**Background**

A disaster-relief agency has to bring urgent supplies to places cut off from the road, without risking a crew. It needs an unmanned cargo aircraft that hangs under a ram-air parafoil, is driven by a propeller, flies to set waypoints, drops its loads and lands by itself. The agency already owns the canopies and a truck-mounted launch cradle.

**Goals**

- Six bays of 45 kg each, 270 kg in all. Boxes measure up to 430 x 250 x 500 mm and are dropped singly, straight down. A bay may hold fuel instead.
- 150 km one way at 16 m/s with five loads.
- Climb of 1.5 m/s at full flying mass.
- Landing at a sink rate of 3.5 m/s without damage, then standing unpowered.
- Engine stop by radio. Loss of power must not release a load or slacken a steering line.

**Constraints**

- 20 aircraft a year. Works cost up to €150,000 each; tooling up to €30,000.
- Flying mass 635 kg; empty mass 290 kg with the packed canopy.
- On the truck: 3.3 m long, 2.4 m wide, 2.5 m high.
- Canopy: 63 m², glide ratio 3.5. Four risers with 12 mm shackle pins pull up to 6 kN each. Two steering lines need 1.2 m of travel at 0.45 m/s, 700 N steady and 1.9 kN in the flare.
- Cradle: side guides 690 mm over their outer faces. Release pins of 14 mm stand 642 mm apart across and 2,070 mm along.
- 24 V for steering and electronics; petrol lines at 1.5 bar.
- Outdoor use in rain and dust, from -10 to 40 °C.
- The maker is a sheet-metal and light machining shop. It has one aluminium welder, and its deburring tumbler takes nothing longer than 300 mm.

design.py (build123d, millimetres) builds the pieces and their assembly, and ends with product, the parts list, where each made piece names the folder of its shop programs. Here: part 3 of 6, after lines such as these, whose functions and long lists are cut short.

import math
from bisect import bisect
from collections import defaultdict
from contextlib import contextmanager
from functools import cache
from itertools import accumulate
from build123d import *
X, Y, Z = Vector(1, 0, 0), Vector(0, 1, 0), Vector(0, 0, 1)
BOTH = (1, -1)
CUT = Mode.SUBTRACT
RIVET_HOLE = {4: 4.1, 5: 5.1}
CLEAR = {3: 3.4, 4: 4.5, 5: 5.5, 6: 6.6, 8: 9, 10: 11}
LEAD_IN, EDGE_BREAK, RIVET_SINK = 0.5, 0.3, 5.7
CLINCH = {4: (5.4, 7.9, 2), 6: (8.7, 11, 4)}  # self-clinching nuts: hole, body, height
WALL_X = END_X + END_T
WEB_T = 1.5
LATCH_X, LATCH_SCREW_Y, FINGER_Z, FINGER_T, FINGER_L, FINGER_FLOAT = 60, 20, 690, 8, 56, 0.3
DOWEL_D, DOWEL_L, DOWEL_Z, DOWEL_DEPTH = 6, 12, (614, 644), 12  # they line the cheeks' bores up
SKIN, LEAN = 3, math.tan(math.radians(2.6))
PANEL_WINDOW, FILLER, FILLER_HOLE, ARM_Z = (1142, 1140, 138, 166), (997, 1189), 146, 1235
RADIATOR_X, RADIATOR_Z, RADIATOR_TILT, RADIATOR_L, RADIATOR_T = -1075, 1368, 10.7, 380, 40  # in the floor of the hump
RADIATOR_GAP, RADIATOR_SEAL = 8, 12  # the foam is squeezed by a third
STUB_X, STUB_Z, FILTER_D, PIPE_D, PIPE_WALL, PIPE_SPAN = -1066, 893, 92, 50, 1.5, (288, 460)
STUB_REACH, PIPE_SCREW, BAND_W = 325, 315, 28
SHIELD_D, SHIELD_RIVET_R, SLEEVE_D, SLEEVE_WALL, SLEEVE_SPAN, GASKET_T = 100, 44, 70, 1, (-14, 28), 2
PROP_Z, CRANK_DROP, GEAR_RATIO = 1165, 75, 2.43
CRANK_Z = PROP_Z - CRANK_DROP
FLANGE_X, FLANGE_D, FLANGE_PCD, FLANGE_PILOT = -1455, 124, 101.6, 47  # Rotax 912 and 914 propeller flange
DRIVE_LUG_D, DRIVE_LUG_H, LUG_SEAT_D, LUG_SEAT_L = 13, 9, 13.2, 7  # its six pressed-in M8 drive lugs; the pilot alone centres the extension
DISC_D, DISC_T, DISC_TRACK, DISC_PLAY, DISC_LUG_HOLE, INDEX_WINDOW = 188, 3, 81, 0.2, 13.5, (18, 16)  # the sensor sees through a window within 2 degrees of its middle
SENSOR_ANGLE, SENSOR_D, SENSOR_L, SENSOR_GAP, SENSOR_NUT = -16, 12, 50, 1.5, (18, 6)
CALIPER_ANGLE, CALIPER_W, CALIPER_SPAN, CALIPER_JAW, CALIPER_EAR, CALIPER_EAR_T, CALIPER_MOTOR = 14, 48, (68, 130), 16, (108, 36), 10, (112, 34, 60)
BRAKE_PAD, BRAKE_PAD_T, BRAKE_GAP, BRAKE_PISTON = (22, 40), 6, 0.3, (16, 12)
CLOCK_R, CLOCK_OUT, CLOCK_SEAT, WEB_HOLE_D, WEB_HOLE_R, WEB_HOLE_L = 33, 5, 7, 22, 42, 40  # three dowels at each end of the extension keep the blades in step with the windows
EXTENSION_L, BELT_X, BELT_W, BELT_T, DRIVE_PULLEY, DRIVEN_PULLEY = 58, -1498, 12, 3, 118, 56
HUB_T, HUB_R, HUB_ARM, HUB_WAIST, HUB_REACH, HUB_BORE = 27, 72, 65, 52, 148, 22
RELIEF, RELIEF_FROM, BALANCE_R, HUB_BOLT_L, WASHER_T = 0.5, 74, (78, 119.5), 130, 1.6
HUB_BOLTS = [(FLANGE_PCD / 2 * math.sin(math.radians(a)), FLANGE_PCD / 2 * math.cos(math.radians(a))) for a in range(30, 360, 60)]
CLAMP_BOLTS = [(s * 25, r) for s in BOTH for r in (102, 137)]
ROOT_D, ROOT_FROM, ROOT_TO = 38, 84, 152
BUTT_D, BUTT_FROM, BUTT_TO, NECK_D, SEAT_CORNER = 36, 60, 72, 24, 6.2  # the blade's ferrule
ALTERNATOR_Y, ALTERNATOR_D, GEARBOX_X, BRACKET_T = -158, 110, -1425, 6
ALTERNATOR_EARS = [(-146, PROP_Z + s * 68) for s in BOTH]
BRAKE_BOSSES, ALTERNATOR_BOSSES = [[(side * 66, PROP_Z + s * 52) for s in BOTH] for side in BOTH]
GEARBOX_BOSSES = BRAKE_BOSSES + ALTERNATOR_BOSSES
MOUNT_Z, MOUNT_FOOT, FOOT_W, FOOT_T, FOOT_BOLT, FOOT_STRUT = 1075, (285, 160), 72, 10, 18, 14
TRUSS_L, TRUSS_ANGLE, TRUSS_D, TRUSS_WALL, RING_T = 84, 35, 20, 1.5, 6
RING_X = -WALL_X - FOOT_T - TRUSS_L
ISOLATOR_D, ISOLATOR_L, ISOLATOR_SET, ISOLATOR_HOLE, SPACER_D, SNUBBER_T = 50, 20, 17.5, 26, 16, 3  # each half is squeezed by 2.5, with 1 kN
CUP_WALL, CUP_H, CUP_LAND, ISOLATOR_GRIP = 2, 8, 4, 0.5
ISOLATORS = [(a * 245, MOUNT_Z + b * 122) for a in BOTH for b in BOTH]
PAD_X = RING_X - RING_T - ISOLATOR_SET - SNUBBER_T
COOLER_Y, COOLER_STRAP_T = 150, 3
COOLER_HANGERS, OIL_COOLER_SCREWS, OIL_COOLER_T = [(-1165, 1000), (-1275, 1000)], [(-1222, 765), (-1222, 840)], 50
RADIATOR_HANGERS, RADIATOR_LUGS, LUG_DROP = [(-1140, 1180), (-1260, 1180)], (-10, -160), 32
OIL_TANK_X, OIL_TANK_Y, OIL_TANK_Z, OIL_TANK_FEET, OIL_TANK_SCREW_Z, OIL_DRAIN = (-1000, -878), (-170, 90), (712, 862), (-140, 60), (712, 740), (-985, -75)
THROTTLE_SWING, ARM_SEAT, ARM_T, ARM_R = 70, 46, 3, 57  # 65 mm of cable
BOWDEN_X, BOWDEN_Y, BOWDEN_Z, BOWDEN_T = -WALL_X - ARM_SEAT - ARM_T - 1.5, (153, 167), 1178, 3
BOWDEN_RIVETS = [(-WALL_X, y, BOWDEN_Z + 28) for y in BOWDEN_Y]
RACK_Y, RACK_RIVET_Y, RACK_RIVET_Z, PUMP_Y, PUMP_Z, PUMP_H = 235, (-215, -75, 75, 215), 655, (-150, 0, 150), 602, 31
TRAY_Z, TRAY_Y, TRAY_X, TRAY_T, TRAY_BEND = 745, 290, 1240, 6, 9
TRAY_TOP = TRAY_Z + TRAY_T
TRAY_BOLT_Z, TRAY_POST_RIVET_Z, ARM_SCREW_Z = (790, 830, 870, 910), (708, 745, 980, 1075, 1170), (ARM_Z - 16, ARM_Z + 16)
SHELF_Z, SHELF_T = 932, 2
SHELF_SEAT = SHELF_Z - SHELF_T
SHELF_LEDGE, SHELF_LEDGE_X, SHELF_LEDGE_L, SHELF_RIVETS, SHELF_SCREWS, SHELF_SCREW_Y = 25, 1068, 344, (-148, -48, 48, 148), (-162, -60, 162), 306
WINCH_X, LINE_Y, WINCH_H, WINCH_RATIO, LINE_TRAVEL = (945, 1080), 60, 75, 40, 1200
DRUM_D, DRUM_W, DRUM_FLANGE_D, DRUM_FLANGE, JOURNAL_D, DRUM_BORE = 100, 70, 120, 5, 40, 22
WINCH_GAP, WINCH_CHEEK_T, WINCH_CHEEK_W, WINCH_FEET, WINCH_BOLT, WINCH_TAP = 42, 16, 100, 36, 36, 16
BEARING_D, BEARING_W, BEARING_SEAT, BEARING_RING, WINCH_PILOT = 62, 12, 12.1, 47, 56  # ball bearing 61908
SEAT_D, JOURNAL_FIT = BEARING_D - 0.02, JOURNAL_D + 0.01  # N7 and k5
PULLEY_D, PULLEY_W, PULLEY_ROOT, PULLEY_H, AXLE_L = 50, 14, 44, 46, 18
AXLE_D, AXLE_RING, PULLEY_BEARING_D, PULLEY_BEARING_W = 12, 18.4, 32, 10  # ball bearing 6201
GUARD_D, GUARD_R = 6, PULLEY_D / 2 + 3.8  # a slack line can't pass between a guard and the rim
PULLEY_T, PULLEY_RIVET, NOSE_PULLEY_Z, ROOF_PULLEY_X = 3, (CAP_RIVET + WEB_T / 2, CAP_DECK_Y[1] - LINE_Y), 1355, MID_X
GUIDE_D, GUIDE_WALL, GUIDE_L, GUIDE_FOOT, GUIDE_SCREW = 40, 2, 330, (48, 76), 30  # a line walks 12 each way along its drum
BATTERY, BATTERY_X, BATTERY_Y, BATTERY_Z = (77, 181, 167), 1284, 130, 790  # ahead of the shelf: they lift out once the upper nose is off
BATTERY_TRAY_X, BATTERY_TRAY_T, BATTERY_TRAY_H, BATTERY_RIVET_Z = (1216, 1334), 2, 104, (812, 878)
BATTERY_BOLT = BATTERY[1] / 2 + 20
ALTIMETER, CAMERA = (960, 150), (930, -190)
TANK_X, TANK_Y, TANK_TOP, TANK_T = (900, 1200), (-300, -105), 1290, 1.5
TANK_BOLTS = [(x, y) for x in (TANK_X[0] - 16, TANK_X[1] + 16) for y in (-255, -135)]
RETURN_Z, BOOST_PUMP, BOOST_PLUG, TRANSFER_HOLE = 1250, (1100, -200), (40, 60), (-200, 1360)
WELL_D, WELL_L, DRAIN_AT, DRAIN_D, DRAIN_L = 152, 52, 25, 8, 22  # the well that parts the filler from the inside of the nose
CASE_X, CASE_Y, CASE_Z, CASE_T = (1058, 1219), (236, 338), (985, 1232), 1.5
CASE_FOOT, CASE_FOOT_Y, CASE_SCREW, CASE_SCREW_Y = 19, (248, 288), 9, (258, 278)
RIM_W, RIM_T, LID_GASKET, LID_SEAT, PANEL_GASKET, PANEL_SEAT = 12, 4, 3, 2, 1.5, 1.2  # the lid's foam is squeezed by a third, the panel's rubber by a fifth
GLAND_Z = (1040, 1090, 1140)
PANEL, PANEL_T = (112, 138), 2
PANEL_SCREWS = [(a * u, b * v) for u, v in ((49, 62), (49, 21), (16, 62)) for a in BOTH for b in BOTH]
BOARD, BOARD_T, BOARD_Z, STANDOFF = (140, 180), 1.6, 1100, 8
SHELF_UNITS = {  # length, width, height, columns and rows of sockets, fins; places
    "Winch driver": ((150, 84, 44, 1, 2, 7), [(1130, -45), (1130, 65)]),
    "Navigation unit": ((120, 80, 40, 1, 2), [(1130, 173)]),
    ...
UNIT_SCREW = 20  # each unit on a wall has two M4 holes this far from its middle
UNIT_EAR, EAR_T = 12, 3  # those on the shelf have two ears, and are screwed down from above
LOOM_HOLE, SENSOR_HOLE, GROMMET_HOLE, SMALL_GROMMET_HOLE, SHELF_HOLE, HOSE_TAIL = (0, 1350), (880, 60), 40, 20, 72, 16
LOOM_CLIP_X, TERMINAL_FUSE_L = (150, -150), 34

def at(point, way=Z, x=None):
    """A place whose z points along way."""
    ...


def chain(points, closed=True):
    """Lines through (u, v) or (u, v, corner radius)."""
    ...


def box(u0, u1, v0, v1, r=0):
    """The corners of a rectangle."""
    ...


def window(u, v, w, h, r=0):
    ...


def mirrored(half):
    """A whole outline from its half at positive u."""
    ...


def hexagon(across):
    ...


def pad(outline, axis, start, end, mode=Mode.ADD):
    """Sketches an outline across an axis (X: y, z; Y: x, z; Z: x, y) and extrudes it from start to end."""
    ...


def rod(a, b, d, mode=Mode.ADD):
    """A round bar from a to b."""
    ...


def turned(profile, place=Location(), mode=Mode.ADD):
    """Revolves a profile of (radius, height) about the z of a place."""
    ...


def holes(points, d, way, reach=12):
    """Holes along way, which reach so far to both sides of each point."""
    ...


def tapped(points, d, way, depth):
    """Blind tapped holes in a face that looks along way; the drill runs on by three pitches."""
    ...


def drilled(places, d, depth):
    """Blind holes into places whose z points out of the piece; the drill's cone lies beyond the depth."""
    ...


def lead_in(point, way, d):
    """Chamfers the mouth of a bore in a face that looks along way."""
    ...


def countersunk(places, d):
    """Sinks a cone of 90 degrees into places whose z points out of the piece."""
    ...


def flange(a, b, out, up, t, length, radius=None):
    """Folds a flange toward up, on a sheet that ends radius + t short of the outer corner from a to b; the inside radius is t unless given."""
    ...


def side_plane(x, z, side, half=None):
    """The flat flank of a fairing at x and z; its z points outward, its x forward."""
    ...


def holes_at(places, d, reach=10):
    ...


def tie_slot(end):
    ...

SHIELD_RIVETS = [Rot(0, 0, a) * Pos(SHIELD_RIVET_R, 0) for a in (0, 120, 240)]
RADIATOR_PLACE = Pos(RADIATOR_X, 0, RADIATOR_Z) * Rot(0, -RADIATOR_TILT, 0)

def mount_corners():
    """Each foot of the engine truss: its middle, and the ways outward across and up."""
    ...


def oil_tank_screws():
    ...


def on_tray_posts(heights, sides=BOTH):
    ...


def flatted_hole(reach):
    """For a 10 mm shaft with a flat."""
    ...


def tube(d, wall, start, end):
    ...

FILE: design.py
# Engine and propeller

@cache
def make_engine():
    """Rotax 914 UL with its turbocharger, muffler and mounting frame."""
    with BuildPart() as engine:
        pad(box(-95, 95, CRANK_Z - 105, CRANK_Z + 95, 40), X, -1000, -1330)
        rod((-945, 0, CRANK_Z), (-1005, 0, CRANK_Z), 170)  # magneto
        rod((-950, 0, CRANK_Z + 118), (-1110, 0, CRANK_Z + 118), 64)  # starter
        pad(mirrored([(44, CRANK_Z - 58, 40), (80, PROP_Z + 76, 62)]), X, -1325, GEARBOX_X)
        rod((GEARBOX_X + 5, 0, PROP_Z), (FLANGE_X + 20, 0, PROP_Z), 84)
        for y, z in GEARBOX_BOSSES:
            rod((GEARBOX_X + 35, y, z), (GEARBOX_X, y, z), 30)
        for side, rows in ((1, (-1095, -1225)), (-1, (-1075, -1205))):
            rod((-1000, side * 190, 1296), (-1135, side * 190, 1296), 56)  # carburettor
            for x in rows:
                fins = [(r, 100 + 15 * k + h) for k in range(6) for r, h in ((46, 0), (58, 0), (58, 5), (46, 5))]
                turned([(0, 80), (46, 80), *fins, (46, 195), (0, 195)], at((x, 0, CRANK_Z), Y * side))
                pad(window(x, CRANK_Z, 118, 112, 18), Y, side * 190, side * 262)
                pad(window(x, CRANK_Z, 104, 80, 24), Y, side * 262, side * 288)
                rod((-1122, side * 192, 1292), (x, side * 222, CRANK_Z + 40), 34)
                rod((x, side * 205, CRANK_Z - 40), (x, side * 205, 950), 30)
            rod((rows[0] + 22, side * 205, 965), (rows[1] - 22, side * 205, 965), 38)
        rod((-1000, -235, 1310), (-1000, 235, 1310), 92)  # air box
        rod((-1260, 0, CRANK_Z + 80), (-1260, 0, CRANK_Z + 175), 72)  # expansion tank
        rod((-1115, -215, 963), (-1115, 215, 963), 32)
        turned([(0, 100), (25, 100), (25, 130), (55, 130, 14), (55, 190, 14), (30, 190), (30, 215), (60, 215, 18), (60, 275, 18), (25, 275), (25, 352), (0, 352)], at((STUB_X, 0, STUB_Z), Y))  # turbocharger
        turned([(0, -270), (60, -270, 14), (60, 110, 14), (0, 110)], at((STUB_X - 18, 0, STUB_Z), Y))  # muffler
        rod((STUB_X, -260, STUB_Z), (STUB_X, -STUB_REACH, STUB_Z), PIPE_D - 3.2)
        for y, z in ISOLATORS:
            rod((PAD_X, y, z), (PAD_X - 32, y, z), 54)
            rod((PAD_X - 18, y * 0.93, z), (-1025, y * 0.25, CRANK_Z + (z - MOUNT_Z) * 0.45), 22)
        for x, z in COOLER_HANGERS + RADIATOR_HANGERS:
            rod((x, -COOLER_Y, z), (x, COOLER_Y, z), 22)
        turned([(0, 0), (70, 0), (70, 36), (20.1, 36), (20.1, 420), (24, 420), (24, 452), (0, 452)], at((-955, 0, CRANK_Z), -X), CUT)
        turned([(0, 0), (55, 0), (55, 32), (17.6, 32), (17.6, 80), (0, 80)], at((-1375, 0, PROP_Z), -X), CUT)
        tapped([(PAD_X, *p) for p in ISOLATORS], 10, X, 21)
        tapped([(GEARBOX_X, *p) for p in GEARBOX_BOSSES], 8, -X, 18)
        for side in BOTH:
            tapped([(x, side * COOLER_Y, z) for x, z in COOLER_HANGERS + RADIATOR_HANGERS], 6, Y * side, 16)
        tapped([(STUB_X, -PIPE_SCREW, STUB_Z + PIPE_D / 2 - 1.6)], 5, Z, 12)
    return engine.part


PINION_R = CRANK_DROP / (1 + GEAR_RATIO)


@cache
def make_crankshaft():
    with BuildPart() as crank:
        turned([(0, 2), (66, 2), (66, 34), (20, 34), (20, 422), (PINION_R - 0.2, 422), (PINION_R - 0.2, 450), (0, 450)], at((-955, 0, 0), -X))
    return crank.part


@cache
def make_propeller_shaft():
    face = -1375 - FLANGE_X
    with BuildPart() as shaft:
        turned([(0, 2), (CRANK_DROP - PINION_R - 0.2, 2), (CRANK_DROP - PINION_R - 0.2, 30), (17.5, 30), (17.5, face - 18), (FLANGE_D / 2, face - 18), (FLANGE_D / 2, face), (FLANGE_PILOT / 2 - 0.02, face), (FLANGE_PILOT / 2 - 0.02, face + 6), (0, face + 6)], at((-1375, 0, 0), -X))
        for p in HUB_BOLTS:
            turned([(0, 0), (DRIVE_LUG_D / 2, 0), (DRIVE_LUG_D / 2, DRIVE_LUG_H - 1), (DRIVE_LUG_D / 2 - 1, DRIVE_LUG_H), (0, DRIVE_LUG_H)], at((FLANGE_X, *p), -X))
        holes([(FLANGE_X, *p) for p in HUB_BOLTS], 8, X, 20)
    return shaft.part


def thirds(points):
    return [(*tuple(Vector(*p[:2]).rotate(Axis.Z, a))[:2], *p[2:]) for a in (0, 120, 240) for p in points]


FLANGE_PLACE = at((FLANGE_X, 0, PROP_Z), -X, -Y)
CLOCK_DOWELS, WEB_HOLES = thirds([(CLOCK_R, 0)]), thirds([(0, s * WEB_HOLE_R) for s in BOTH])
GROOVE_Z = FLANGE_X - BELT_X
EXTENSION_GROOVES = [(10, 24), (GROOVE_Z - BELT_W / 2 - 0.5, GROOVE_Z + BELT_W / 2 + 0.5)]
EXTENSION_ROOM, EXTENSION_BORE, HUB_BOLT_HOLE = 44, 14, 8.4
EXTENSION_SPIGOT = [(HUB_BORE / 2 - 0.03, EXTENSION_L), (HUB_BORE / 2 - 0.03, EXTENSION_L + 5.5), (HUB_BORE / 2 - 0.53, EXTENSION_L + 6)]
EXTENSION_SOCKET = [(EXTENSION_BORE / 2, EXTENSION_ROOM), (FLANGE_PILOT / 2, EXTENSION_ROOM), (FLANGE_PILOT / 2, DISC_T + LEAD_IN), (FLANGE_PILOT / 2 + LEAD_IN, DISC_T)]


def disc_side(points):
    return [at((*p, DISC_T), -Z) for p in points]


def hub_side(points):
    return [at((*p, EXTENSION_L)) for p in points]


@cache
def make_extension():
    """Carries the hub clear of the cowl, clamps the brake disc to the flange, and is the alternator's driving pulley."""
    r, root = FLANGE_D / 2, DRIVE_PULLEY / 2
    grooves = [p for a, b in EXTENSION_GROOVES for p in ((r, a), (root, a), (root, b), (r, b))]
    with BuildPart() as extension:
        turned([(r, DISC_T), *grooves, (r, EXTENSION_L), *EXTENSION_SPIGOT, (EXTENSION_BORE / 2, EXTENSION_SPIGOT[-1][1]), *EXTENSION_SOCKET])
        holes([(*p, EXTENSION_L / 2) for p in HUB_BOLTS], HUB_BOLT_HOLE, Z, EXTENSION_L)
        drilled(disc_side(HUB_BOLTS), LUG_SEAT_D, LUG_SEAT_L)
        drilled(disc_side(WEB_HOLES), WEB_HOLE_D, WEB_HOLE_L)
        drilled(disc_side(CLOCK_DOWELS) + hub_side(CLOCK_DOWELS), DOWEL_D, DOWEL_DEPTH)
    return extension.part


@cache
def make_brake_disc():
    """Sits on the flange's pilot, and clears its lugs. One of its three windows stands before the index sensor whenever a blade is upright."""
    with BuildPart() as disc:
        tube(DISC_D, (DISC_D - FLANGE_PILOT - DISC_PLAY) / 2, 0, DISC_T)
        for points, d in ((HUB_BOLTS, DISC_LUG_HOLE), (CLOCK_DOWELS, DOWEL_D + DISC_PLAY), (WEB_HOLES, WEB_HOLE_D)):
            holes(points, d, Z)
        for a in (0, 120, 240):
            extrude(Rot(0, 0, 180 - SENSOR_ANGLE + a) * Face(chain(window(DISC_TRACK, 0, *INDEX_WINDOW, 3))), amount=DISC_T, dir=Z, mode=CUT)
    return disc.part


BRACKET_FACE = GEARBOX_X - BRACKET_T
CALIPER_PLACE = Pos(0, 0, PROP_Z) * Rot(CALIPER_ANGLE, 0, 0)
CALIPER_EARS = [(BRACKET_FACE, CALIPER_EAR[0], s * CALIPER_EAR[1]) for s in BOTH]
SENSOR_PLACE = Pos(0, 0, PROP_Z) * Rot(SENSOR_ANGLE, 0, 0) * at((FLANGE_X + SENSOR_GAP, DISC_TRACK, 0), X)
BRAKE_PAD_BACK = FLANGE_X + BRAKE_GAP + BRAKE_PAD_T


@cache
def make_brake_bracket():
    """Holds the caliper and the index sensor on the gearbox."""
    r, d, _ = CALIPER_MOTOR
    with BuildPart() as bracket:
        pad([(y, PROP_Z + z, 12) for y, z in ((52, -66), (84, -66), (130, -14), (108, 78), (52, 66))], X, GEARBOX_X, BRACKET_FACE)
        extrude(CALIPER_PLACE * Pos(GEARBOX_X, 0) * (Plane.YZ * Face(chain(box(r - d / 2 - 2, r + 2 * d, -d / 2 - 2, d / 2 + 2, d / 2)))), amount=BRACKET_T, dir=-X, mode=CUT)
        holes([(GEARBOX_X, *p) for p in BRAKE_BOSSES] + [(CALIPER_PLACE * Pos(p)).position for p in CALIPER_EARS], CLEAR[8], X)
        holes_at([SENSOR_PLACE], SENSOR_D + 0.5, SENSOR_L)
    return bracket.part


@cache
def make_brake_caliper():
    """Drawn released, with y pointing away from the shaft. Its jaw floats on pins that are left out."""
    (inner, outer), (r, d, length), behind, w = CALIPER_SPAN, CALIPER_MOTOR, FLANGE_X - DISC_T - BRAKE_GAP, CALIPER_W / 2
    with BuildPart() as caliper:
        pad([(BRACKET_FACE, inner), (behind - CALIPER_JAW, inner, 3), (behind - CALIPER_JAW, r, 6), (BRAKE_PAD_BACK, outer, 6), (BRACKET_FACE, outer)], Z, -w, w)
        pad(box(behind - 2, BRAKE_PAD_BACK, 0, DISC_D / 2 + 4), Z, -w, w, CUT)
        pad(window(DISC_TRACK, 0, *BRAKE_PAD, 3), X, behind - 2, behind)
        holes([(BRAKE_PAD_BACK + BRAKE_PISTON[1] / 2, DISC_TRACK, 0)], BRAKE_PISTON[0] + 0.1, X, BRAKE_PISTON[1] / 2)
        pad(window(CALIPER_EAR[0], 0, 22, 2 * CALIPER_EAR[1] + 22, 10), X, BRACKET_FACE, BRACKET_FACE - CALIPER_EAR_T)
        holes(CALIPER_EARS, CLEAR[8], X)
        rod((BRACKET_FACE, r, 0), (BRACKET_FACE + length, r, 0), d)
    return caliper.part


@cache
def make_brake_pad():
    with BuildPart() as lining:
        pad(window(DISC_TRACK, 0, *BRAKE_PAD, 3), X, FLANGE_X + BRAKE_GAP, BRAKE_PAD_BACK)
        rod((BRAKE_PAD_BACK, DISC_TRACK, 0), (BRAKE_PAD_BACK + BRAKE_PISTON[1], DISC_TRACK, 0), BRAKE_PISTON[0])
    return lining.part


@cache
def make_index_sensor():
    """Looks aft at the steel disc."""
    with BuildPart() as sensor:
        rod((0, 0, 0), (0, 0, SENSOR_L), SENSOR_D)
    return sensor.part


HUB_FLANK = [(HUB_WAIST / 2, HUB_R, 14), (HUB_WAIST / 2, 87, 7), (HUB_ARM / 2, 95, 7), (HUB_ARM / 2, 109, 7), (HUB_WAIST / 2, 119.5, 7), (HUB_ARM / 2, 130, 7), (HUB_ARM / 2, HUB_REACH, 8)]
HUB_OUTLINE = thirds([*mirrored(HUB_FLANK), (*tuple((Y * (HUB_R + 16)).rotate(Axis.Z, 60))[:2], 60)])
SEAT_FROM, SEAT_PLAY = BUTT_FROM - 4, 0.02
SEAT_R = BUTT_D / 2 - 1.7 + SEAT_CORNER
SEAT = [(0, SEAT_FROM), (SEAT_R, SEAT_FROM, SEAT_CORNER), (SEAT_R, BUTT_TO, SEAT_CORNER), (NECK_D / 2 + 0.1, BUTT_TO), (NECK_D / 2 + 0.1, ROOT_FROM), (ROOT_D / 2 + SEAT_PLAY, ROOT_FROM, SEAT_CORNER), (ROOT_D / 2 + SEAT_PLAY, HUB_REACH + 10), (0, HUB_REACH + 10)]
ARM_RELIEF = box(-HUB_ARM / 2 - 4, HUB_ARM / 2 + 4, RELIEF_FROM, HUB_REACH + 4)
BALANCE_SCREWS = thirds([(0, r) for r in BALANCE_R])


@cache
def make_hub_half():
    """The halves meet in the middle only: their arms stand apart, so that the clamp bolts bear on the ferrules."""
    with BuildPart() as hub:
        pad(HUB_OUTLINE, Z, -HUB_T, 0)
        for a in (0, 120, 240):
            turned(SEAT, Rot(0, 0, a) * at((0, 0, 0), Y, Z), CUT)
            extrude(Rot(0, 0, a) * Face(chain(ARM_RELIEF)), amount=RELIEF, dir=-Z, mode=CUT)
        holes([(0, 0, 0)], HUB_BORE, Z, HUB_T + 1)
        holes([(*p, 0) for p in HUB_BOLTS], HUB_BOLT_HOLE, Z, HUB_T + 1)
        holes([(*p, 0) for p in thirds(CLAMP_BOLTS)], CLEAR[6], Z, HUB_T + 1)
        holes([(*p, 0) for p in BALANCE_SCREWS], 5, Z, HUB_T + 1)
    return hub.part


@cache
def make_front_hub_half():
    """Takes the extension's three dowels, so that the hub goes on only with its blades in step with the disc."""
    with BuildPart() as hub:
        add(make_hub_half())
        drilled([at((*p, -HUB_T), -Z) for p in CLOCK_DOWELS], DOWEL_D + DISC_PLAY, CLOCK_SEAT)
    return hub.part


@cache
def make_alternator():
    r = ALTERNATOR_D / 2
    with BuildPart() as case:
        turned([(0, 0), (r, 0, 14), (r, 118, 6), (8.6, 118), (8.6, 60), (0, 60)], at((-1350, ALTERNATOR_Y, PROP_Z), -X))
        for y, z in ALTERNATOR_EARS:
            pad(window(y, z - math.copysign(8, z - PROP_Z), 26, 42, 12), X, GEARBOX_X + 16, GEARBOX_X)
        holes([(GEARBOX_X + 8, *p) for p in ALTERNATOR_EARS], 8, X, 9)
    return case.part


ALTERNATOR_GROOVE = -BELT_X - 1350


@cache
def make_alternator_rotor():
    groove = ALTERNATOR_GROOVE
    with BuildPart() as rotor:
        turned([(0, 61), (8.5, 61), (8.5, 120), (54, 120), (54, 122), (16, 122), (16, groove - 9), (8.5, groove - 9), (8.5, groove + 14), (0, groove + 14)])
        with Locations((0, 0, 126)), PolarLocations(42, 14):
            Box(22, 1.6, 9, rotation=(0, 0, 20))
        pad(hexagon(22), Z, groove + 4, groove + 12)
    return rotor.part


@cache
def make_alternator_pulley():
    r = DRIVEN_PULLEY / 2
    with BuildPart() as pulley:
        turned([(8.5, -9), (r + 4, -9), (r + 4, -6.5), (r, -6.5), (r, 6.5), (r + 4, 6.5), (r + 4, 9), (22, 9), (20, 4), (8.5, 4)], Pos(0, 0, ALTERNATOR_GROOVE))
    return pulley.part


@cache
def make_belt():
    with BuildPart() as belt:
        for out, mode in ((BELT_T, Mode.ADD), (0.02, CUT)):
            big, small = DRIVE_PULLEY / 2 + out, DRIVEN_PULLEY / 2 + out
            slope = (big - small) / ALTERNATOR_Y
            a, b = [[Vector(0, y + r * slope, s * r * math.sqrt(1 - slope ** 2)) for s in BOTH] for y, r in ((0, big), (ALTERNATOR_Y, small))]
            loop = [Edge.make_three_point_arc(a[0], (0, big, 0), a[1]), Edge.make_line(a[1], b[1]), Edge.make_three_point_arc(b[1], (0, ALTERNATOR_Y - small, 0), b[0]), Edge.make_line(b[0], a[0])]
            extrude(Face(Wire(loop)), amount=BELT_W / 2, both=True, mode=mode)
    return belt.part


@cache
def make_alternator_bracket():
    half = [(-52, 66, 10), (-162, 84, 12), (-162, 57), (-100, 57, 50)]
    with BuildPart() as bracket:
        pad([(y, PROP_Z + s * z, *r) for s, row in ((1, half), (-1, half[::-1])) for y, z, *r in row], X, GEARBOX_X, GEARBOX_X - BRACKET_T)
        holes([(GEARBOX_X, *p) for p in ALTERNATOR_BOSSES], CLEAR[8], X)
        with BuildSketch(Plane.YZ.offset(GEARBOX_X)):  # slots, to tension the belt
            with Locations(*ALTERNATOR_EARS):
                SlotOverall(16, CLEAR[8])
        extrude(amount=-BRACKET_T, mode=CUT)
    return bracket.part


@cache
def make_mount_foot():
    with BuildPart() as foot:
        pad(window(0, 0, FOOT_W, FOOT_W, 14), X, -FOOT_T, 0)
        holes([(0, s * FOOT_BOLT, s * FOOT_BOLT) for s in BOTH], 8, X)
    return foot.part


TRUSS_TUBE = TRUSS_L / math.cos(math.radians(TRUSS_ANGLE))


@cache
def make_mount_tube():
    normal = Vector(math.tan(math.radians(TRUSS_ANGLE)), 0, 1)
    with BuildPart() as strut:
        tube(TRUSS_D, TRUSS_WALL, -TRUSS_D, TRUSS_TUBE + TRUSS_D)
        split(bisect_by=Plane((0, 0, 0), z_dir=normal))
        split(bisect_by=Plane((0, 0, TRUSS_TUBE), z_dir=-normal))
    return strut.part


def mount_tubes():
    c, s = math.cos(math.radians(TRUSS_ANGLE)), math.sin(math.radians(TRUSS_ANGLE))
    return [at(middle - X * FOOT_T + (b - a) * FOOT_STRUT, -X * c - a * s, a * c - X * s) for middle, u, v in mount_corners() for a, b in ((u, v), (v, u))]


@cache
def make_mount_ring():
    def octagon(a, b, r):
        return mirrored([(a[0], MOUNT_Z - a[1], r), (b[0], MOUNT_Z - b[1], r), (b[0], MOUNT_Z + b[1], r), (a[0], MOUNT_Z + a[1], r)])
    with BuildPart() as frame:
        pad(octagon((232, 194), (320, 104), 20), X, RING_X, RING_X - RING_T)
        pad(octagon((160, 172), (298, 32), 30), X, RING_X, RING_X - RING_T, CUT)
        for p in ISOLATORS:
            rod((RING_X, *p), (RING_X - RING_T, *p), ISOLATOR_D + 2 * (CUP_WALL + CUP_LAND))
        holes([(RING_X, *p) for p in ISOLATORS], ISOLATOR_HOLE, X)
    return frame.part


@cache
def make_isolator_cup():
    """Takes the engine's weight and torque on the rubber's whole rim, at 0.7 MPa."""
    with BuildPart() as cup:
        tube(ISOLATOR_D + 2 * CUP_WALL, CUP_WALL, 0, CUP_H)
    return cup.part


@cache
def make_isolator():
    """One of the two halves that a through bolt squeezes into their cups, down to its spacer."""
    r, bore = ISOLATOR_D / 2, (SPACER_D - ISOLATOR_GRIP) / 2
    with BuildPart() as mount:
        turned([(bore, 0), (r, 0), (r, ISOLATOR_L, 3), (bore, ISOLATOR_L)])
    return mount.part


@cache
def make_cooler_strap():
    with BuildPart() as strap:
        pad([(-1140, 1014, 10), (-1295, 1014, 10), (-1238, 880, 40), (-1238, 750, 10), (-1206, 750, 10), (-1206, 880, 40)], Y, 0, COOLER_STRAP_T)
        pad([(-1180, 984, 8), (-1258, 984, 8), (-1222, 905, 8)], Y, 0, COOLER_STRAP_T, CUT)
        holes([(x, 0, z) for x, z in COOLER_HANGERS + OIL_COOLER_SCREWS], CLEAR[6], Y)
    return strap.part


def on_radiator(u, w):
    """x and z of a point along the radiator and above its middle."""
    spot = (RADIATOR_PLACE * Pos(u, 0, w)).position
    return spot.X, spot.Z


RADIATOR_SCREWS = [on_radiator(u, -LUG_DROP) for u in RADIATOR_LUGS]


@cache
def make_radiator_strap():
    """Stands the radiator on the engine."""
    (fore, z), (aft, _) = RADIATOR_HANGERS
    with BuildPart() as strap:
        pad([(fore + 12, z - 14, 10), (aft - 16, z - 14, 10), (*on_radiator(RADIATOR_LUGS[1] - 14, -RADIATOR_T / 2), 8), (*on_radiator(RADIATOR_LUGS[0] + 18, -RADIATOR_T / 2), 8)], Y, 0, COOLER_STRAP_T)
        pad([(fore - 6, z + 14, 10), (aft + 12, z + 14, 10), (*on_radiator(RADIATOR_LUGS[1] + 8, -LUG_DROP - 14), 10), (*on_radiator(RADIATOR_LUGS[0] - 22, -LUG_DROP - 14), 10)], Y, 0, COOLER_STRAP_T, CUT)
        holes([(x, 0, v) for x, v in RADIATOR_HANGERS + RADIATOR_SCREWS], CLEAR[6], Y)
    return strap.part


@cache
def make_radiator():
    """All the air that the hump takes in goes down through it, before it meets the engine."""
    t = RADIATOR_T / 2
    with BuildPart() as radiator:
        pad(window(0, 0, RADIATOR_L, 2 * COOLER_Y, 4), Z, -t, t)
        with Locations(*[(0, y, s * t) for s in BOTH for y in range(-132, 133, 22)]):
            Box(RADIATOR_L - 80, 15, 8, mode=CUT)
        turned([(0, t), (12, t), (12, t + 12), (22, t + 12), (22, t + 20, 3), (0, t + 20)], Pos(RADIATOR_L / 2 - 25, 0))  # filler cap
        for side in BOTH:
            for u in RADIATOR_LUGS:
                pad(box(u - 11, u + 11, -LUG_DROP - 11, -t), Y, side * COOLER_Y, side * (COOLER_Y - 24))
            tapped([(u, side * COOLER_Y, -LUG_DROP) for u in RADIATOR_LUGS], 6, Y * side, 16)
    return radiator.part


@cache
def make_radiator_seal():
    """Closes the gap between the radiator and its window in the cowl."""
    with BuildPart() as seal:
        pad(window(RADIATOR_X, 0, RADIATOR_L + 2 * RADIATOR_SEAL, 2 * (COOLER_Y + RADIATOR_SEAL), 4 + RADIATOR_SEAL), Z, RADIATOR_Z - 70, RADIATOR_Z + 70)
        for size, mode in (((2 * RADIATOR_L, 4 * COOLER_Y, 0), Mode.INTERSECT), ((RADIATOR_L, 2 * COOLER_Y, 4), CUT)):
            extrude(RADIATOR_PLACE * Face(chain(window(0, 0, *size))), amount=RADIATOR_T / 2 - 8, both=True, mode=mode)
    return seal.part


@cache
def make_oil_cooler():
    (x, low), (_, high) = OIL_COOLER_SCREWS
    with BuildPart() as cooler:
        pad(window(x, (low + high) / 2, OIL_COOLER_T, high - low + 46, 5), Y, -COOLER_Y, COOLER_Y)
        with Locations(*[(x + s * OIL_COOLER_T / 2, y, (low + high) / 2) for s in BOTH for y in range(-120, 121, 12)]):
            Box(8, 7, high - low + 30, mode=CUT)
        for side in BOTH:
            tapped([(u, side * COOLER_Y, z) for u, z in OIL_COOLER_SCREWS], 6, Y * side, 16)
    return cooler.part


@cache
def make_oil_tank():
    """Holds 3 litres of oil under 1.5 of air; it drains through a hole in the cowl."""
    low, top = OIL_TANK_Z
    with BuildPart() as tank:
        pad(box(*OIL_TANK_X, low, top, 8), Y, *OIL_TANK_Y)
        turned([(0, top), (22, top), (22, top + 14, 3), (0, top + 14)], Pos(-968, OIL_TANK_Y[0] + 36))
        with Locations((*OIL_DRAIN, low - 4)):
            Cylinder(7, 8)
        for y in OIL_TANK_FEET:
            pad(box(y - 9, y + 9, OIL_TANK_SCREW_Z[0] - 10, OIL_TANK_SCREW_Z[1] + 10, 4), X, -WALL_X, OIL_TANK_X[1] - 20)
        tapped([(-WALL_X, y, z) for _, y, z in oil_tank_screws()], 6, X, 16)
    return tank.part


@cache
def make_air_filter():
    r = FILTER_D / 2
    with BuildPart() as element:
        turned([(25, 330), (29, 330), (29, 352), (r, 356), (r - 2, 448, 4), (r - 12, 448), (r - 12, 445), (14, 445), (14, 448), (0, 448), (0, 436), (25, 436)])
        with Locations((0, 0, 402)), PolarLocations(r, 36):  # pleats, between the end rings
            Box(10, 4, 72, mode=CUT)
    return element.part


@cache
def make_tailpipe():
    with BuildPart() as pipe:
        tube(PIPE_D, PIPE_WALL, *PIPE_SPAN)
        holes([(PIPE_D / 2, 0, PIPE_SCREW)], CLEAR[5], X, 5)
    return pipe.part


@cache
def make_heat_shield(thickness):
    """The ring that holds the sleeve in the cowl, or the gasket under it. The tailpipe touches neither."""
    with BuildPart() as shield:
        tube(SHIELD_D, (SHIELD_D - SLEEVE_D) / 2 - 0.1, 0, thickness)
        holes_at(SHIELD_RIVETS, RIVET_HOLE[4])
    return shield.part


@cache
def make_heat_sleeve():
    """Stands between the tailpipe and the cowl's edge; air is drawn along both its faces."""
    with BuildPart() as sleeve:
        tube(SLEEVE_D, SLEEVE_WALL, *SLEEVE_SPAN)
    return sleeve.part


@cache
def make_band_clamp():
    """Seals the step from the muffler's stub to the tailpipe."""
    step, r, stub = PIPE_SPAN[0], PIPE_D / 2, PIPE_D / 2 - 1.6
    with BuildPart() as band:
        turned([(stub, step - BAND_W / 2), (stub + 1, step - BAND_W / 2), (r + 1, step - 2), (r + 1, step + BAND_W / 2), (r, step + BAND_W / 2), (r, step), (stub, step)])
        pad(box(r + 0.5, r + 18, -8, 8, 3), Z, step - 2, step + BAND_W / 2)
        rod((r + 10, -14, step + 6), (r + 10, 14, step + 6), 10)
    return band.part


@cache
def make_throttle_arm():
    with BuildPart() as arm:
        pad(mirrored([(12, -12, 10), (6, ARM_R + 7, 5)]), Z, 0, ARM_T)
        flatted_hole(4)
        holes([(0, ARM_R, 0)], 4.5, Z)
    return arm.part


@cache
def make_cable_stop():
    """Holds the sheaths of the two throttle cables."""
    t, x, z, (y0, y1) = BOWDEN_T, -WALL_X, BOWDEN_Z, (BOWDEN_Y[0] - 11, BOWDEN_Y[1] + 11)
    with BuildPart() as stop:
        pad([(y0, z + 2 * t), (y1, z + 2 * t), (y1, z + 38, 5), (y0, z + 38, 5)], X, x, x - t)
        flange((x, y0, z), (x, y1, z), -Z, -X, t, x - BOWDEN_X + 10)
        holes([(BOWDEN_X, y, z) for y in BOWDEN_Y], CLEAR[6], Z)
        holes(BOWDEN_RIVETS, RIVET_HOLE[4], X)
    return stop.part


@cache
def make_adjuster():
    with BuildPart() as adjuster:
        rod((0, 0, -8), (0, 0, 14), 6)
        pad(hexagon(8), Z, 14, 21)
        rod((0, 0, -8), (0, 0, 21), 3.2, CUT)
    return adjuster.part


@cache
def make_output_shaft(start, shoulder, top):
    """The 10 mm flatted output of an actuator, tapped M5."""
    with BuildPart() as shaft:
        turned([(0, start), (7, start), (7, shoulder), (5, shoulder), (5, top), (0, top)])
        pad(box(-6, 6, -6, -4), Z, shoulder, top, CUT)
        tapped([(0, 0, top)], 5, Z, 13)
    return shaft.part


@cache
def make_throttle_servo():
    with BuildPart() as servo:
        pad(window(0, 0, 76, 34, 6), Z, 0, 42)
        rod((0, 0, 20), (0, 0, 42), 14.1, CUT)
        tapped([(s * UNIT_SCREW, 0, 0) for s in BOTH], 4, -Z, 10)
    return servo.part


@cache
def make_latch_actuator():
    with BuildPart() as actuator:
        pad(window(0, 0, 64, 56, 8), Z, -34, 0)
        rod((20, 0, -20), (78, 0, -20), 28)
        rod((0, 0, -20), (0, 0, 0), 14.1, CUT)
        tapped([(0, s * LATCH_SCREW_Y, 0) for s in BOTH], 5, Z, 10)
    return actuator.part


@cache
def make_pump(d, length):
    with BuildPart() as pump:
        turned([(0, -length / 2), (7, -length / 2), (7, 16 - length / 2), (d / 2, 16 - length / 2, 4), (d / 2, length / 2 - 16, 4), (7, length / 2 - 16), (7, length / 2), (0, length / 2)], at((0, 0, PUMP_H), X))
        pad(window(0, 0, 56, 22, 3), Z, 0, 16)
        tapped([(s * UNIT_SCREW, 0, 0) for s in BOTH], 4, -Z, 10)
    return pump.part


def sockets(length, width, height, columns, rows, fins=0):
    return [Pos(15 - length / 2 + 24 * i, 24 * (j - (rows - 1) / 2), height) for i in range(columns) for j in range(rows)]


@cache
def make_unit(size, ears=False):
    """A sealed electrical unit with keyed sockets on top."""
    length, width, height, _, _, *fins = size
    with BuildPart() as unit:
        pad(window(0, 0, length, width, 5), Z, 0, height)
        for count in fins:
            with Locations((15, 0, height)), GridLocations(0, width / count, 1, count - 1):
                Box(length - 30, width / count / 2, 16, mode=CUT)
        for place in sockets(*size):
            turned([(0, 0), (10, 0), (10, 12), (8, 12), (8, 4), (0, 4)], place)
        if ears:
            pad(window(0, 0, 2 * UNIT_EAR, width + 2 * UNIT_EAR, 5), Z, 0, EAR_T)
            holes([(0, s * (width + UNIT_EAR) / 2, 0) for s in BOTH], CLEAR[4], Z)
        else:
            tapped([(s * UNIT_SCREW, 0, 0) for s in BOTH], 4, -Z, 10)
    return unit.part


# Inside the nose

WINCHES = {side: Pos(x, -s * LINE_Y, TRAY_TOP + WINCH_H) * Rot(0, 0, 90 - 90 * s) for side, x, s in zip(("right", "left"), WINCH_X, BOTH)}


def winch_feet():
    return [Pos(a * WINCH_FEET, b * (WINCH_GAP + WINCH_CHEEK_T / 2), -WINCH_H) for a in BOTH for b in BOTH]


def battery_bolts():
    return [(BATTERY_X, a * BATTERY_Y + b * BATTERY_BOLT, BATTERY_Z) for a in BOTH for b in BOTH]


def battery_tray_rivets():
    return [(TRAY_X - 10, s * TRAY_Y, z) for s in BOTH for z in BATTERY_RIVET_Z]


def sensor_screws():
    return [(x + s * UNIT_SCREW, y, TRAY_TOP) for x, y in (ALTIMETER, CAMERA) for s in BOTH]


SHELF_LEDGES = [Pos(SHELF_LEDGE_X, 0, SHELF_SEAT) * Rot(0, 0, a) for a in (0, 180)]
LEDGE_RIVETS, LEDGE_NUTS = [(x, TRAY_Y, -15) for x in SHELF_RIVETS], [(x, SHELF_SCREW_Y, 0) for x in SHELF_SCREWS]


def on_ledges(points):
    return [(ledge * Pos(p)).position for ledge in SHELF_LEDGES for p in points]


def line_run(k):
    """Where the right (0) or left (1) steering line leaves its drum, and the corner that it turns at its nose pulley."""
    (x, y, z), r = list(WINCHES.values())[k].position, PULLEY_ROOT / 2
    return Vector(x - DRUM_D / 2 - 1.5 + k * 1.7, y, z + k * 13), Vector(WALL_X + PULLEY_H + r - 4.8 * k, y, NOSE_PULLEY_Z + r + 1.6 - k)


def line_crossing(k):
    """Where it passes the shelf."""
    low, high = line_run(k)
    return low + (high - low) * ((SHELF_Z - low.Z) / (high.Z - low.Z))


def guide_screws():
    return [line_crossing(k) + Y * (s * GUIDE_SCREW) for k in (0, 1) for s in BOTH]


def unit_screws():
    return [(x, y + s * (size[1] + UNIT_EAR) / 2, SHELF_Z) for size, spots in SHELF_UNITS.values() for x, y in spots for s in BOTH]


def case_screws():
    return [(x + s * CASE_SCREW, y, SHELF_Z) for s, x in zip((-1, 1), CASE_X) for y in CASE_SCREW_Y]

def tank_screws():
    return [(*p, SHELF_Z) for p in TANK_BOLTS]


@cache
def make_nose_tray():
    t, start, edge = TRAY_T, WALL_X + TRAY_T + TRAY_BEND, TRAY_Y - TRAY_T - TRAY_BEND
    with BuildPart() as tray:
        pad(box(start, TRAY_X, -edge, edge), Z, TRAY_Z, TRAY_TOP)
        for s in BOTH:
            flange((start, s * TRAY_Y, TRAY_Z), (TRAY_X, s * TRAY_Y, TRAY_Z), Y * s, Z, t, SHELF_SEAT - TRAY_Z, TRAY_BEND)
            flange((WALL_X, s * (TRAY_Y - t), TRAY_Z + 30), (WALL_X, s * (TRAY_Y - t), SHELF_SEAT), -X, Y * s, t, 37, TRAY_BEND)
        pad(tie_slot(1), Y, -TRAY_Y, TRAY_Y, CUT)
        holes([(x, s * TRAY_Y, 826) for x in (960, 1070, 1175) for s in BOTH], 80, Y)
        holes(on_tray_posts(TRAY_BOLT_Z), CLEAR[6], X, t + 1)
        holes(on_ledges(LEDGE_RIVETS) + battery_tray_rivets(), RIVET_HOLE[4], Y)
        holes([(place * foot).position for place in WINCHES.values() for foot in winch_feet()], CLEAR[6], Z)
        holes(sensor_screws(), CLEAR[4], Z)
        holes([(*SENSOR_HOLE, TRAY_Z)], SMALL_GROMMET_HOLE, Z)
    return tray.part


@cache
def make_battery_tray():
    t, (x0, x1), y, low = BATTERY_TRAY_T, BATTERY_TRAY_X, TRAY_Y - TRAY_T, BATTERY_Z - BATTERY_TRAY_T
    with BuildPart() as tray:
        pad(box(x0 + 2 * t, x1 - 2 * t, 2 * t - y, y - 2 * t), Z, low, BATTERY_Z)
        for s, x, z in ((-1, x0, BATTERY_Z), (1, x1, low)):
            flange((x0 + 2 * t, s * y, low), (x1 - 2 * t, s * y, low), Y * s, Z, t, BATTERY_TRAY_H)
            flange((x, 2 * t - y, z), (x, y - 2 * t, z), X * s, Z * s, t, 22)
        for s in BOTH:
            pad([(TRAY_X + 4, low + BATTERY_TRAY_H), (x1, low + BATTERY_TRAY_H), (x1, low + 20)], Y, s * (y - t), s * y, CUT)
        holes(battery_tray_rivets(), RIVET_HOLE[4], Y)
        holes(battery_bolts(), CLINCH[6][0], Z)
    return tray.part


SHELF_LOOM = (955, 0)


@cache
def make_shelf_ledge():
    w, t = SHELF_LEDGE, SHELF_T
    with BuildPart() as ledge:
        pad([(TRAY_Y + u, -v) for u, v in ((0, 0), (w, 0), (w, t), (t, t), (t, w), (0, w))], X, -SHELF_LEDGE_L / 2, SHELF_LEDGE_L / 2)
        holes(LEDGE_RIVETS, RIVET_HOLE[4], Y)
        holes(LEDGE_NUTS, CLINCH[4][0], Z)
    return ledge.part


@cache
def make_nose_shelf():
    """Lies on the tray's walls. All that stands on it, and the shelf itself, comes off with screws that face upward."""
    t, start, y, lip = SHELF_T, WALL_X + 12, TRAY_Y + SHELF_LEDGE, TRAY_Y - TRAY_T - 1
    with BuildPart() as shelf:
        pad(box(start + 2 * t, TRAY_X - 2 * t, -y, y, 3), Z, SHELF_SEAT, SHELF_Z)
        for s, x in ((-1, start), (1, TRAY_X)):
            flange((x, -lip, SHELF_Z), (x, lip, SHELF_Z), X * s, -Z, t, 20)
        holes([line_crossing(k) for k in (0, 1)], GUIDE_D, Z)
        holes([(*SHELF_LOOM, SHELF_Z)], SHELF_HOLE, Z)
        holes(on_ledges(LEDGE_NUTS), CLEAR[4], Z)
        holes(unit_screws() + case_screws() + guide_screws(), CLINCH[4][0], Z)
        holes(tank_screws(), CLINCH[6][0], Z)
    return shelf.part


@cache
def make_line_guide(k):
    """The steering line runs clear inside it, from the shelf to above the leads, and lies in it when slack."""
    low, high = line_run(k)
    lean, r = at((0, 0, 0), high - low), GUIDE_D / 2
    with BuildPart() as guide:
        pad(window(0, 0, *GUIDE_FOOT, 14), Z, 0, EAR_T)
        turned([(0, -r), (r, -r), (r, GUIDE_L), (0, GUIDE_L)], lean)
        turned([(0, -r), (r - GUIDE_WALL, -r), (r - GUIDE_WALL, GUIDE_L - 1), (r - 1, GUIDE_L), (0, GUIDE_L)], lean, CUT)
        split(bisect_by=Plane.XY)
        holes([(0, s * GUIDE_SCREW, 0) for s in BOTH], CLEAR[4], Z)
    return guide.part


DRUM_PROFILE = [(DRUM_D / 2, DRUM_W / 2), (DRUM_FLANGE_D / 2, DRUM_W / 2), (DRUM_FLANGE_D / 2, DRUM_W / 2 + DRUM_FLANGE), (BEARING_RING / 2 - 0.5, DRUM_W / 2 + DRUM_FLANGE), (BEARING_RING / 2 - 0.5, WINCH_GAP), (JOURNAL_FIT / 2, WINCH_GAP), (JOURNAL_FIT / 2, WINCH_GAP + BEARING_W - 0.5), (JOURNAL_D / 2 - 0.5, WINCH_GAP + BEARING_W)]
DRUM_KEY_FROM, DRUM_RELIEF, KEY_W, KEY_L, KEY_TOP = -6, 30, 6, 50, 13.8  # keyway to DIN 6885
DRUM_HOLE_D, DRUM_HOLE_R = 22, 35
# The line's end goes down the anchor hole into a lightening hole, is drawn up through the knot hole and knotted, and the knot is
# pulled back inside the drum. Three turns always stay on the bed, so the knot holds a sixth of the pull.
ANCHOR_D, ANCHOR_SINK, KNOT_D = 4.5, 7, 10
ANCHOR_PLACE, KNOT_PLACE = [Rot(0, 0, 60) * at((DRUM_D / 2, 0, z), X) for z in (-18, -29)]


@cache
def make_winch_drum():
    end = WINCH_GAP + BEARING_W
    with BuildPart() as drum:
        turned([*[(r, -z) for r, z in reversed(DRUM_PROFILE)], *DRUM_PROFILE, (DRUM_BORE / 2, end), (DRUM_BORE / 2, DRUM_KEY_FROM), (DRUM_RELIEF / 2, DRUM_KEY_FROM), (DRUM_RELIEF / 2, -end)])
        pad(box(0, KEY_TOP, -KEY_W / 2, KEY_W / 2), Z, DRUM_KEY_FROM, end, CUT)
        with PolarLocations(DRUM_HOLE_R, 6):
            Cylinder(DRUM_HOLE_D / 2, 2 * end, mode=CUT)
        holes_at([ANCHOR_PLACE], ANCHOR_D)
        countersunk([ANCHOR_PLACE], ANCHOR_SINK)
        holes_at([KNOT_PLACE], KNOT_D)
    return drum.part


WINCH_CHEEK_OUTLINE = mirrored([(WINCH_CHEEK_W / 2, -WINCH_H), (WINCH_CHEEK_W / 2, WINCH_CHEEK_W / 2, 14)])
WINCH_BOLTS = [(a * WINCH_BOLT, b * WINCH_BOLT) for a in BOTH for b in BOTH]


@cache
def make_winch_cheek():
    with BuildPart() as cheek:
        pad(WINCH_CHEEK_OUTLINE, Z, -WINCH_CHEEK_T, 0)
        holes([(0, 0, 0)], SEAT_D, Z, BEARING_SEAT)
        lead_in((0, 0, 0), Z, SEAT_D)
        holes([(0, 0, 0)], WINCH_PILOT, Z, WINCH_CHEEK_T + 1)
        holes([(*p, 0) for p in WINCH_BOLTS], 6, Z, WINCH_CHEEK_T + 1)
        tapped([(s * WINCH_FEET, -WINCH_H, -WINCH_CHEEK_T / 2) for s in BOTH], 6, -Y, WINCH_TAP)
    return cheek.part


@cache
def make_winch_motor():
    """Gearbox, motor, brake and encoder, from the mounting face on."""
    bore = DRUM_BORE + 0.4
    with BuildPart() as motor:
        pad(window(0, 0, 90, 90, 8), Z, 0, 10)
        turned([(bore / 2, -3), (WINCH_PILOT / 2 - 0.02, -3), (WINCH_PILOT / 2 - 0.02, 5), (40, 5), (40, 90), (36, 90), (36, 100), (40, 100), (40, 212), (37, 212), (37, 245), (30, 248), (30, 268, 5), (0, 268), (0, 240), (22.2, 240), (22.2, 14), (bore / 2, 14)])
        holes([(0, 0, 5)], bore, Z, 9)
        holes([(*p, 5) for p in WINCH_BOLTS], CLEAR[6], Z, 6)
        rod((0, 30, 190), (0, 56, 190), 24)
    return motor.part


@cache
def make_winch_output():
    with BuildPart() as output:
        turned([(0, -KEY_L - 10), (DRUM_BORE / 2 - 0.5, -KEY_L - 10), (DRUM_BORE / 2 - 0.01, -KEY_L - 9), (DRUM_BORE / 2 - 0.01, 14.1), (22, 14.1), (22, 60), (0, 60)])
        pad(box(0, KEY_TOP - 0.3, 0.01 - KEY_W / 2, KEY_W / 2 - 0.01), Z, -KEY_L - 8, -8)
    return output.part


@cache
def make_winch_rotor():
    with BuildPart() as rotor:
        turned([(0, 60.5), (6, 60.5), (6, 105), (22, 105), (22, 239), (0, 239)])
    return rotor.part


SLEEVE_PROFILE = [(AXLE_D / 2 - 0.5, 0.1), (AXLE_D / 2 - 0.01, 0.6), (AXLE_D / 2 - 0.01, PULLEY_BEARING_W / 2), (AXLE_RING / 2 - 0.7, PULLEY_BEARING_W / 2), (AXLE_RING / 2 - 0.7, AXLE_L / 2)]


@cache
def make_pulley_sleeve():
    """Two of them clamp a pulley bearing's inner ring between the brackets."""
    with BuildPart() as sleeve:
        turned([(CLEAR[6] / 2, SLEEVE_PROFILE[0][1]), *SLEEVE_PROFILE, (CLEAR[6] / 2, AXLE_L / 2)])
    return sleeve.part


@cache
def make_ring(bore, d, length):
    with BuildPart() as part:
        tube(d, (d - bore) / 2, 0, length)
    return part.part


PULLEY_GROOVE, PULLEY_FLOOR, PULLEY_BORE, PULLEY_SEAT = 2.5, PULLEY_ROOT - 4, PULLEY_BEARING_D - 4, PULLEY_BEARING_D - 0.02  # N7
PULLEY_INSIDE = [(PULLEY_SEAT / 2 + LEAD_IN, PULLEY_W / 2), (PULLEY_SEAT / 2, PULLEY_W / 2 - LEAD_IN), (PULLEY_SEAT / 2, -PULLEY_BEARING_W / 2), (PULLEY_BORE / 2, -PULLEY_BEARING_W / 2)]
GUARDS = [(0, PULLEY_H - GUARD_R), (-GUARD_R, PULLEY_H), (0, PULLEY_H + GUARD_R), (GUARD_R, PULLEY_H)]  # two for the roof, two for the nose


@cache
def make_line_pulley():
    r, w, g = PULLEY_D / 2, PULLEY_W / 2, PULLEY_GROOVE
    with BuildPart() as pulley:
        turned([(PULLEY_BORE / 2, -w), (r, -w), (r, -g), (PULLEY_FLOOR / 2, -g), (PULLEY_FLOOR / 2, g), (r, g), (r, w), *PULLEY_INSIDE])
    return pulley.part


@cache
def make_pulley_bracket():
    t, y, x = PULLEY_T, AXLE_L / 2, PULLEY_RIVET[0] + 9
    with BuildPart() as bracket:
        pad(mirrored([(x, 2 * t), (x, PULLEY_H + 6, 8), (8, PULLEY_H + GUARD_R + 8, 8)]), Y, y, y + t)
        flange((-x, y, 0), (x, y, 0), -Z, Y, t, 22)
        holes([(0, y, PULLEY_H)], CLEAR[6], Y)
        holes([(u, y, z) for u, z in GUARDS], CLEAR[4], Y)
        holes([(s * PULLEY_RIVET[0], PULLEY_RIVET[1], 0) for s in BOTH], RIVET_HOLE[4], Z)
    return bracket.part


@cache
def make_battery():
    w, length, h = BATTERY
    with BuildPart() as battery:
        pad(window(0, 0, w, length, 5), Z, 0, h)
        fillet(battery.faces().sort_by(Axis.Z)[-1].edges(), 3)
        with Locations(*[(-w / 2, s * (length / 2 - 22), h) for s in BOTH]):
            Box(36, 22, 28, mode=CUT)
        for s in BOTH:
            rod((9 - w / 2, s * (length / 2 - 22), h - 16), (9 - w / 2, s * (length / 2 - 22), h - 6), 10)
    return battery.part


@cache
def make_terminal_fuse():
    w, length, h = BATTERY
    x, y = 9 - w / 2, length / 2 - 22
    with BuildPart() as fuse:
        pad(box(x - TERMINAL_FUSE_L, x + 8, y - 9, y + 9, 4), Z, h - 14, h - 5)
        holes([(x, y, h - 9)], 10, Z)
    return fuse.part


@cache
def make_battery_clamp():
    """Holds one end of a battery down and from both sides."""
    t, h = WEB_T, BATTERY[2] + WEB_T
    x, y = BATTERY[0] / 2 + 0.1 + t, BATTERY[1] / 2 + 0.1 + t
    with BuildPart() as clamp:
        pad(mirrored([(x - 2 * t, 2 * t), (x - 2 * t, h - 40), (18, h - 2 * t)]), Y, y - t, y)
        flange((2 * t - x, y - t, 0), (x - 2 * t, y - t, 0), -Z, Y, t, 30)
        flange((-18, y, h), (18, y, h), Z, -Y, t, 22)
        for s in BOTH:
            flange((s * x, y, 20), (s * x, y, h - 46), X * s, -Y, t, 18)
        holes([(0, BATTERY_BOLT, 0)], CLEAR[6], Z, 3)
    return clamp.part


@cache
def make_altimeter():
    with BuildPart() as antenna:
        turned([(0, 0), (75, 0), (75, 30, 4), (64, 30), (60, 34), (0, 36)])
        tapped([(s * UNIT_SCREW, 0, 0) for s in BOTH], 4, -Z, 10)
    return antenna.part


@cache
def make_camera():
    with BuildPart() as camera:
        pad(window(0, 0, 60, 86, 8), Z, 0, 22)
        for s in BOTH:
            turned([(0, 20), (19, 20), (19, 46), (15, 46), (15, 42), (0, 42)], Pos(0, s * 22, 0))
        tapped([(s * UNIT_SCREW, 0, 0) for s in BOTH], 4, -Z, 10)
    return camera.part


@cache
def make_tank_shell():
    t, (x0, x1), (y0, y1), low = TANK_T, TANK_X, TANK_Y, SHELF_Z + 2 * TANK_T
    with BuildPart() as shell:
        pad(box(x0 + 2 * t, x1 - 2 * t, low, TANK_TOP), Y, y0, y0 + t)
        for x, s in ((x0, -1), (x1, 1)):
            flange((x, y0, low), (x, y0, TANK_TOP), X * s, Y, t, y1 - y0)
            flange((x - s * t, y0 + 25, SHELF_Z), (x - s * t, y1 - 10, SHELF_Z), -Z, X * s, t, 29)
        holes([(FILLER[0], y0, FILLER[1])], 60, Y)
        holes([(x0, sum(TANK_Y) / 2, RETURN_Z)], 12, X)
        holes(tank_screws(), CLEAR[6], Z, 3)
    return shell.part


@cache
def make_tank_back():
    t, (x0, x1), (y0, y1), low = TANK_T, TANK_X, TANK_Y, SHELF_Z + 4
    with BuildPart() as back:
        pad(box(x0 + t, x1 - t, low + 2 * t, TANK_TOP - 2 * t), Y, y1 - t, y1)
        for z, s in ((low, -1), (TANK_TOP, 1)):
            flange((x0 + t, y1, z), (x1 - t, y1, z), Z * s, -Y, t, y1 - y0 - t)
        for x, s in ((x0 + t, 1), (x1 - t, -1)):
            pad([(x, y0 + t), (x + s * t, y0 + t), (x, y0 + 2 * t)], Z, low, TANK_TOP, CUT)
        holes([(*BOOST_PUMP, TANK_TOP)], 60, Z)
    return back.part


@cache
def make_filler_neck():
    with BuildPart() as neck:
        turned([(30, 0), (40, 0), (40, 3), (34, 3), (34, 44), (30, 44)])
    return neck.part


WELL_PLACE = at((FILLER[0], TANK_Y[0], FILLER[1]), -Y, -Z)
DRAIN_PLACE = at((WELL_D / 2 - TANK_T, 0, DRAIN_AT), X)


@cache
def make_filler_well():
    """Catches what is spilt at the filler, and drains it overboard."""
    with BuildPart() as well:
        tube(WELL_D, TANK_T, 0, WELL_L)
        holes_at([DRAIN_PLACE], DRAIN_D + 0.1)
    return well.part


@cache
def make_drain_stub():
    with BuildPart() as stub:
        tube(DRAIN_D, 1, 0, DRAIN_L)
    return stub.part


@cache
def make_well_seal():
    r, bore = WELL_D / 2, FILLER_HOLE / 2
    with BuildPart() as seal:
        turned([(r, WELL_L - 10), (r + 4, WELL_L - 10), (r + 4, WELL_L + 20), (bore, WELL_L + 20), (bore, WELL_L), (r, WELL_L)], WELL_PLACE)
        split(bisect_by=side_plane(*FILLER, -1).offset(1 - SKIN), keep=Keep.BOTTOM)
    return seal.part


@cache
def make_boost_pump():
    """Hangs to just above the tank's floor, so that its inlet is flooded; its head screws onto a neck."""
    foot = SHELF_Z + 10 - TANK_TOP
    with BuildPart() as pump:
        turned([(0, foot), (24, foot), (24, foot + 100), (5, foot + 100), (5, 44), (34, 44), (34, 28), (38, 28), (38, 74, 4), (0, 74)])
        pad(window(0, BOOST_PLUG[1], 20, 14, 2), Y, 30, BOOST_PLUG[0] + 8)
        pad(window(0, BOOST_PLUG[1], 14, 8), Y, BOOST_PLUG[0], BOOST_PLUG[0] + 8, CUT)
    return pump.part


@cache
def make_fuel_cap():
    star = [((62 if k % 2 else 46) * math.cos(k * math.pi / 8), (62 if k % 2 else 46) * math.sin(k * math.pi / 8), 7) for k in range(16)]
    with BuildPart() as cap:
        pad(star, Z, 28, 52)
        turned([(0, 50), (36, 50), (32, 56), (0, 56)])
        rod((0, 0, 27), (0, 0, 44), 68, CUT)
    return cap.part


@cache
def make_tank_port():
    with BuildPart() as port:
        turned([(4, 0), (12, 0), (12, 5), (7, 5), (7, 16), (5, 19), (4, 19)])  # 9/16-18 flare
    return port.part


CASE_FACE = at((PANEL_WINDOW[0], CASE_Y[1], PANEL_WINDOW[1]), Y, -X)
PANEL_PLACE = CASE_FACE * Pos(0, 0, PANEL_SEAT)
BOARD_PLACE = at((PANEL_WINDOW[0], CASE_Y[0], BOARD_Z), Y, -X)
GLAND_Y, PANEL_HOLE = 300, (PANEL[0] - 28, PANEL[1] - 28, 4)
RIM_Y = CASE_Y[0] + CASE_T + LID_SEAT
CASE_MOUTH = RIM_Y + RIM_T


def round_case(out, r):
    """An outline so far outside the case's walls."""
    return box(CASE_X[0] - out, CASE_X[1] + out, CASE_Z[0] - out, CASE_Z[1] + out, r)


def lid_screws():
    """They stand in the rim, outside the walls."""
    (x0, z0, _), _, (x1, z1, _), _ = round_case(RIM_W / 2, 0)
    return [(x, CASE_Y[0], z0 + (z1 - z0) * k / 3) for x in (x0, x1) for k in range(4)] + [((x0 + x1) / 2, CASE_Y[0], z) for z in (z0, z1)]


@cache
def make_guidance_case():
    """Its two ends and its rim are welded on all round."""
    t, (x0, x1), (z0, z1), y = CASE_T, CASE_X, CASE_Z, CASE_Y[1]
    with BuildPart() as case:
        pad(box(x0 + 2 * t, x1 - 2 * t, z0, z1), Y, y - t, y)
        for s, x in zip((-1, 1), CASE_X):
            flange((x, y, z0), (x, y, z1), X * s, -Y, t, y - CASE_MOUTH)
            pad(box(*CASE_FOOT_Y, SHELF_Z + 2 * t, z0), X, x, x - s * t)
            flange(*[(x - s * t, v, SHELF_Z) for v in CASE_FOOT_Y], -Z, X * s, t, CASE_FOOT)
        pad(window(*PANEL_WINDOW[:2], *PANEL_HOLE), Y, y - t, y, CUT)
        holes_at([CASE_FACE * Pos(*p) for p in PANEL_SCREWS], CLINCH[4][0])
        holes(case_screws(), CLEAR[4], Z)
        holes([(x0, GLAND_Y, z) for z in GLAND_Z], 16.3, X)
    return case.part


@cache
def make_case_end():
    t, (x0, x1), y = CASE_T, CASE_X, CASE_Y[1]
    with BuildPart() as end:
        pad([(x0 + t, CASE_MOUTH), (x1 - t, CASE_MOUTH), (x1 - t, y - t, t), (x0 + t, y - t, t)], Z, 0, t)
    return end.part


@cache
def make_case_frame(thickness, hole):
    """The case's rim, or the gasket on it."""
    with BuildPart() as frame:
        pad(round_case(RIM_W, RIM_W / 2), Y, 0, thickness)
        pad(round_case(-CASE_T, 3), Y, 0, thickness, CUT)
        holes([(x, 0, z) for x, _, z in lid_screws()], hole, Y)
    return frame.part
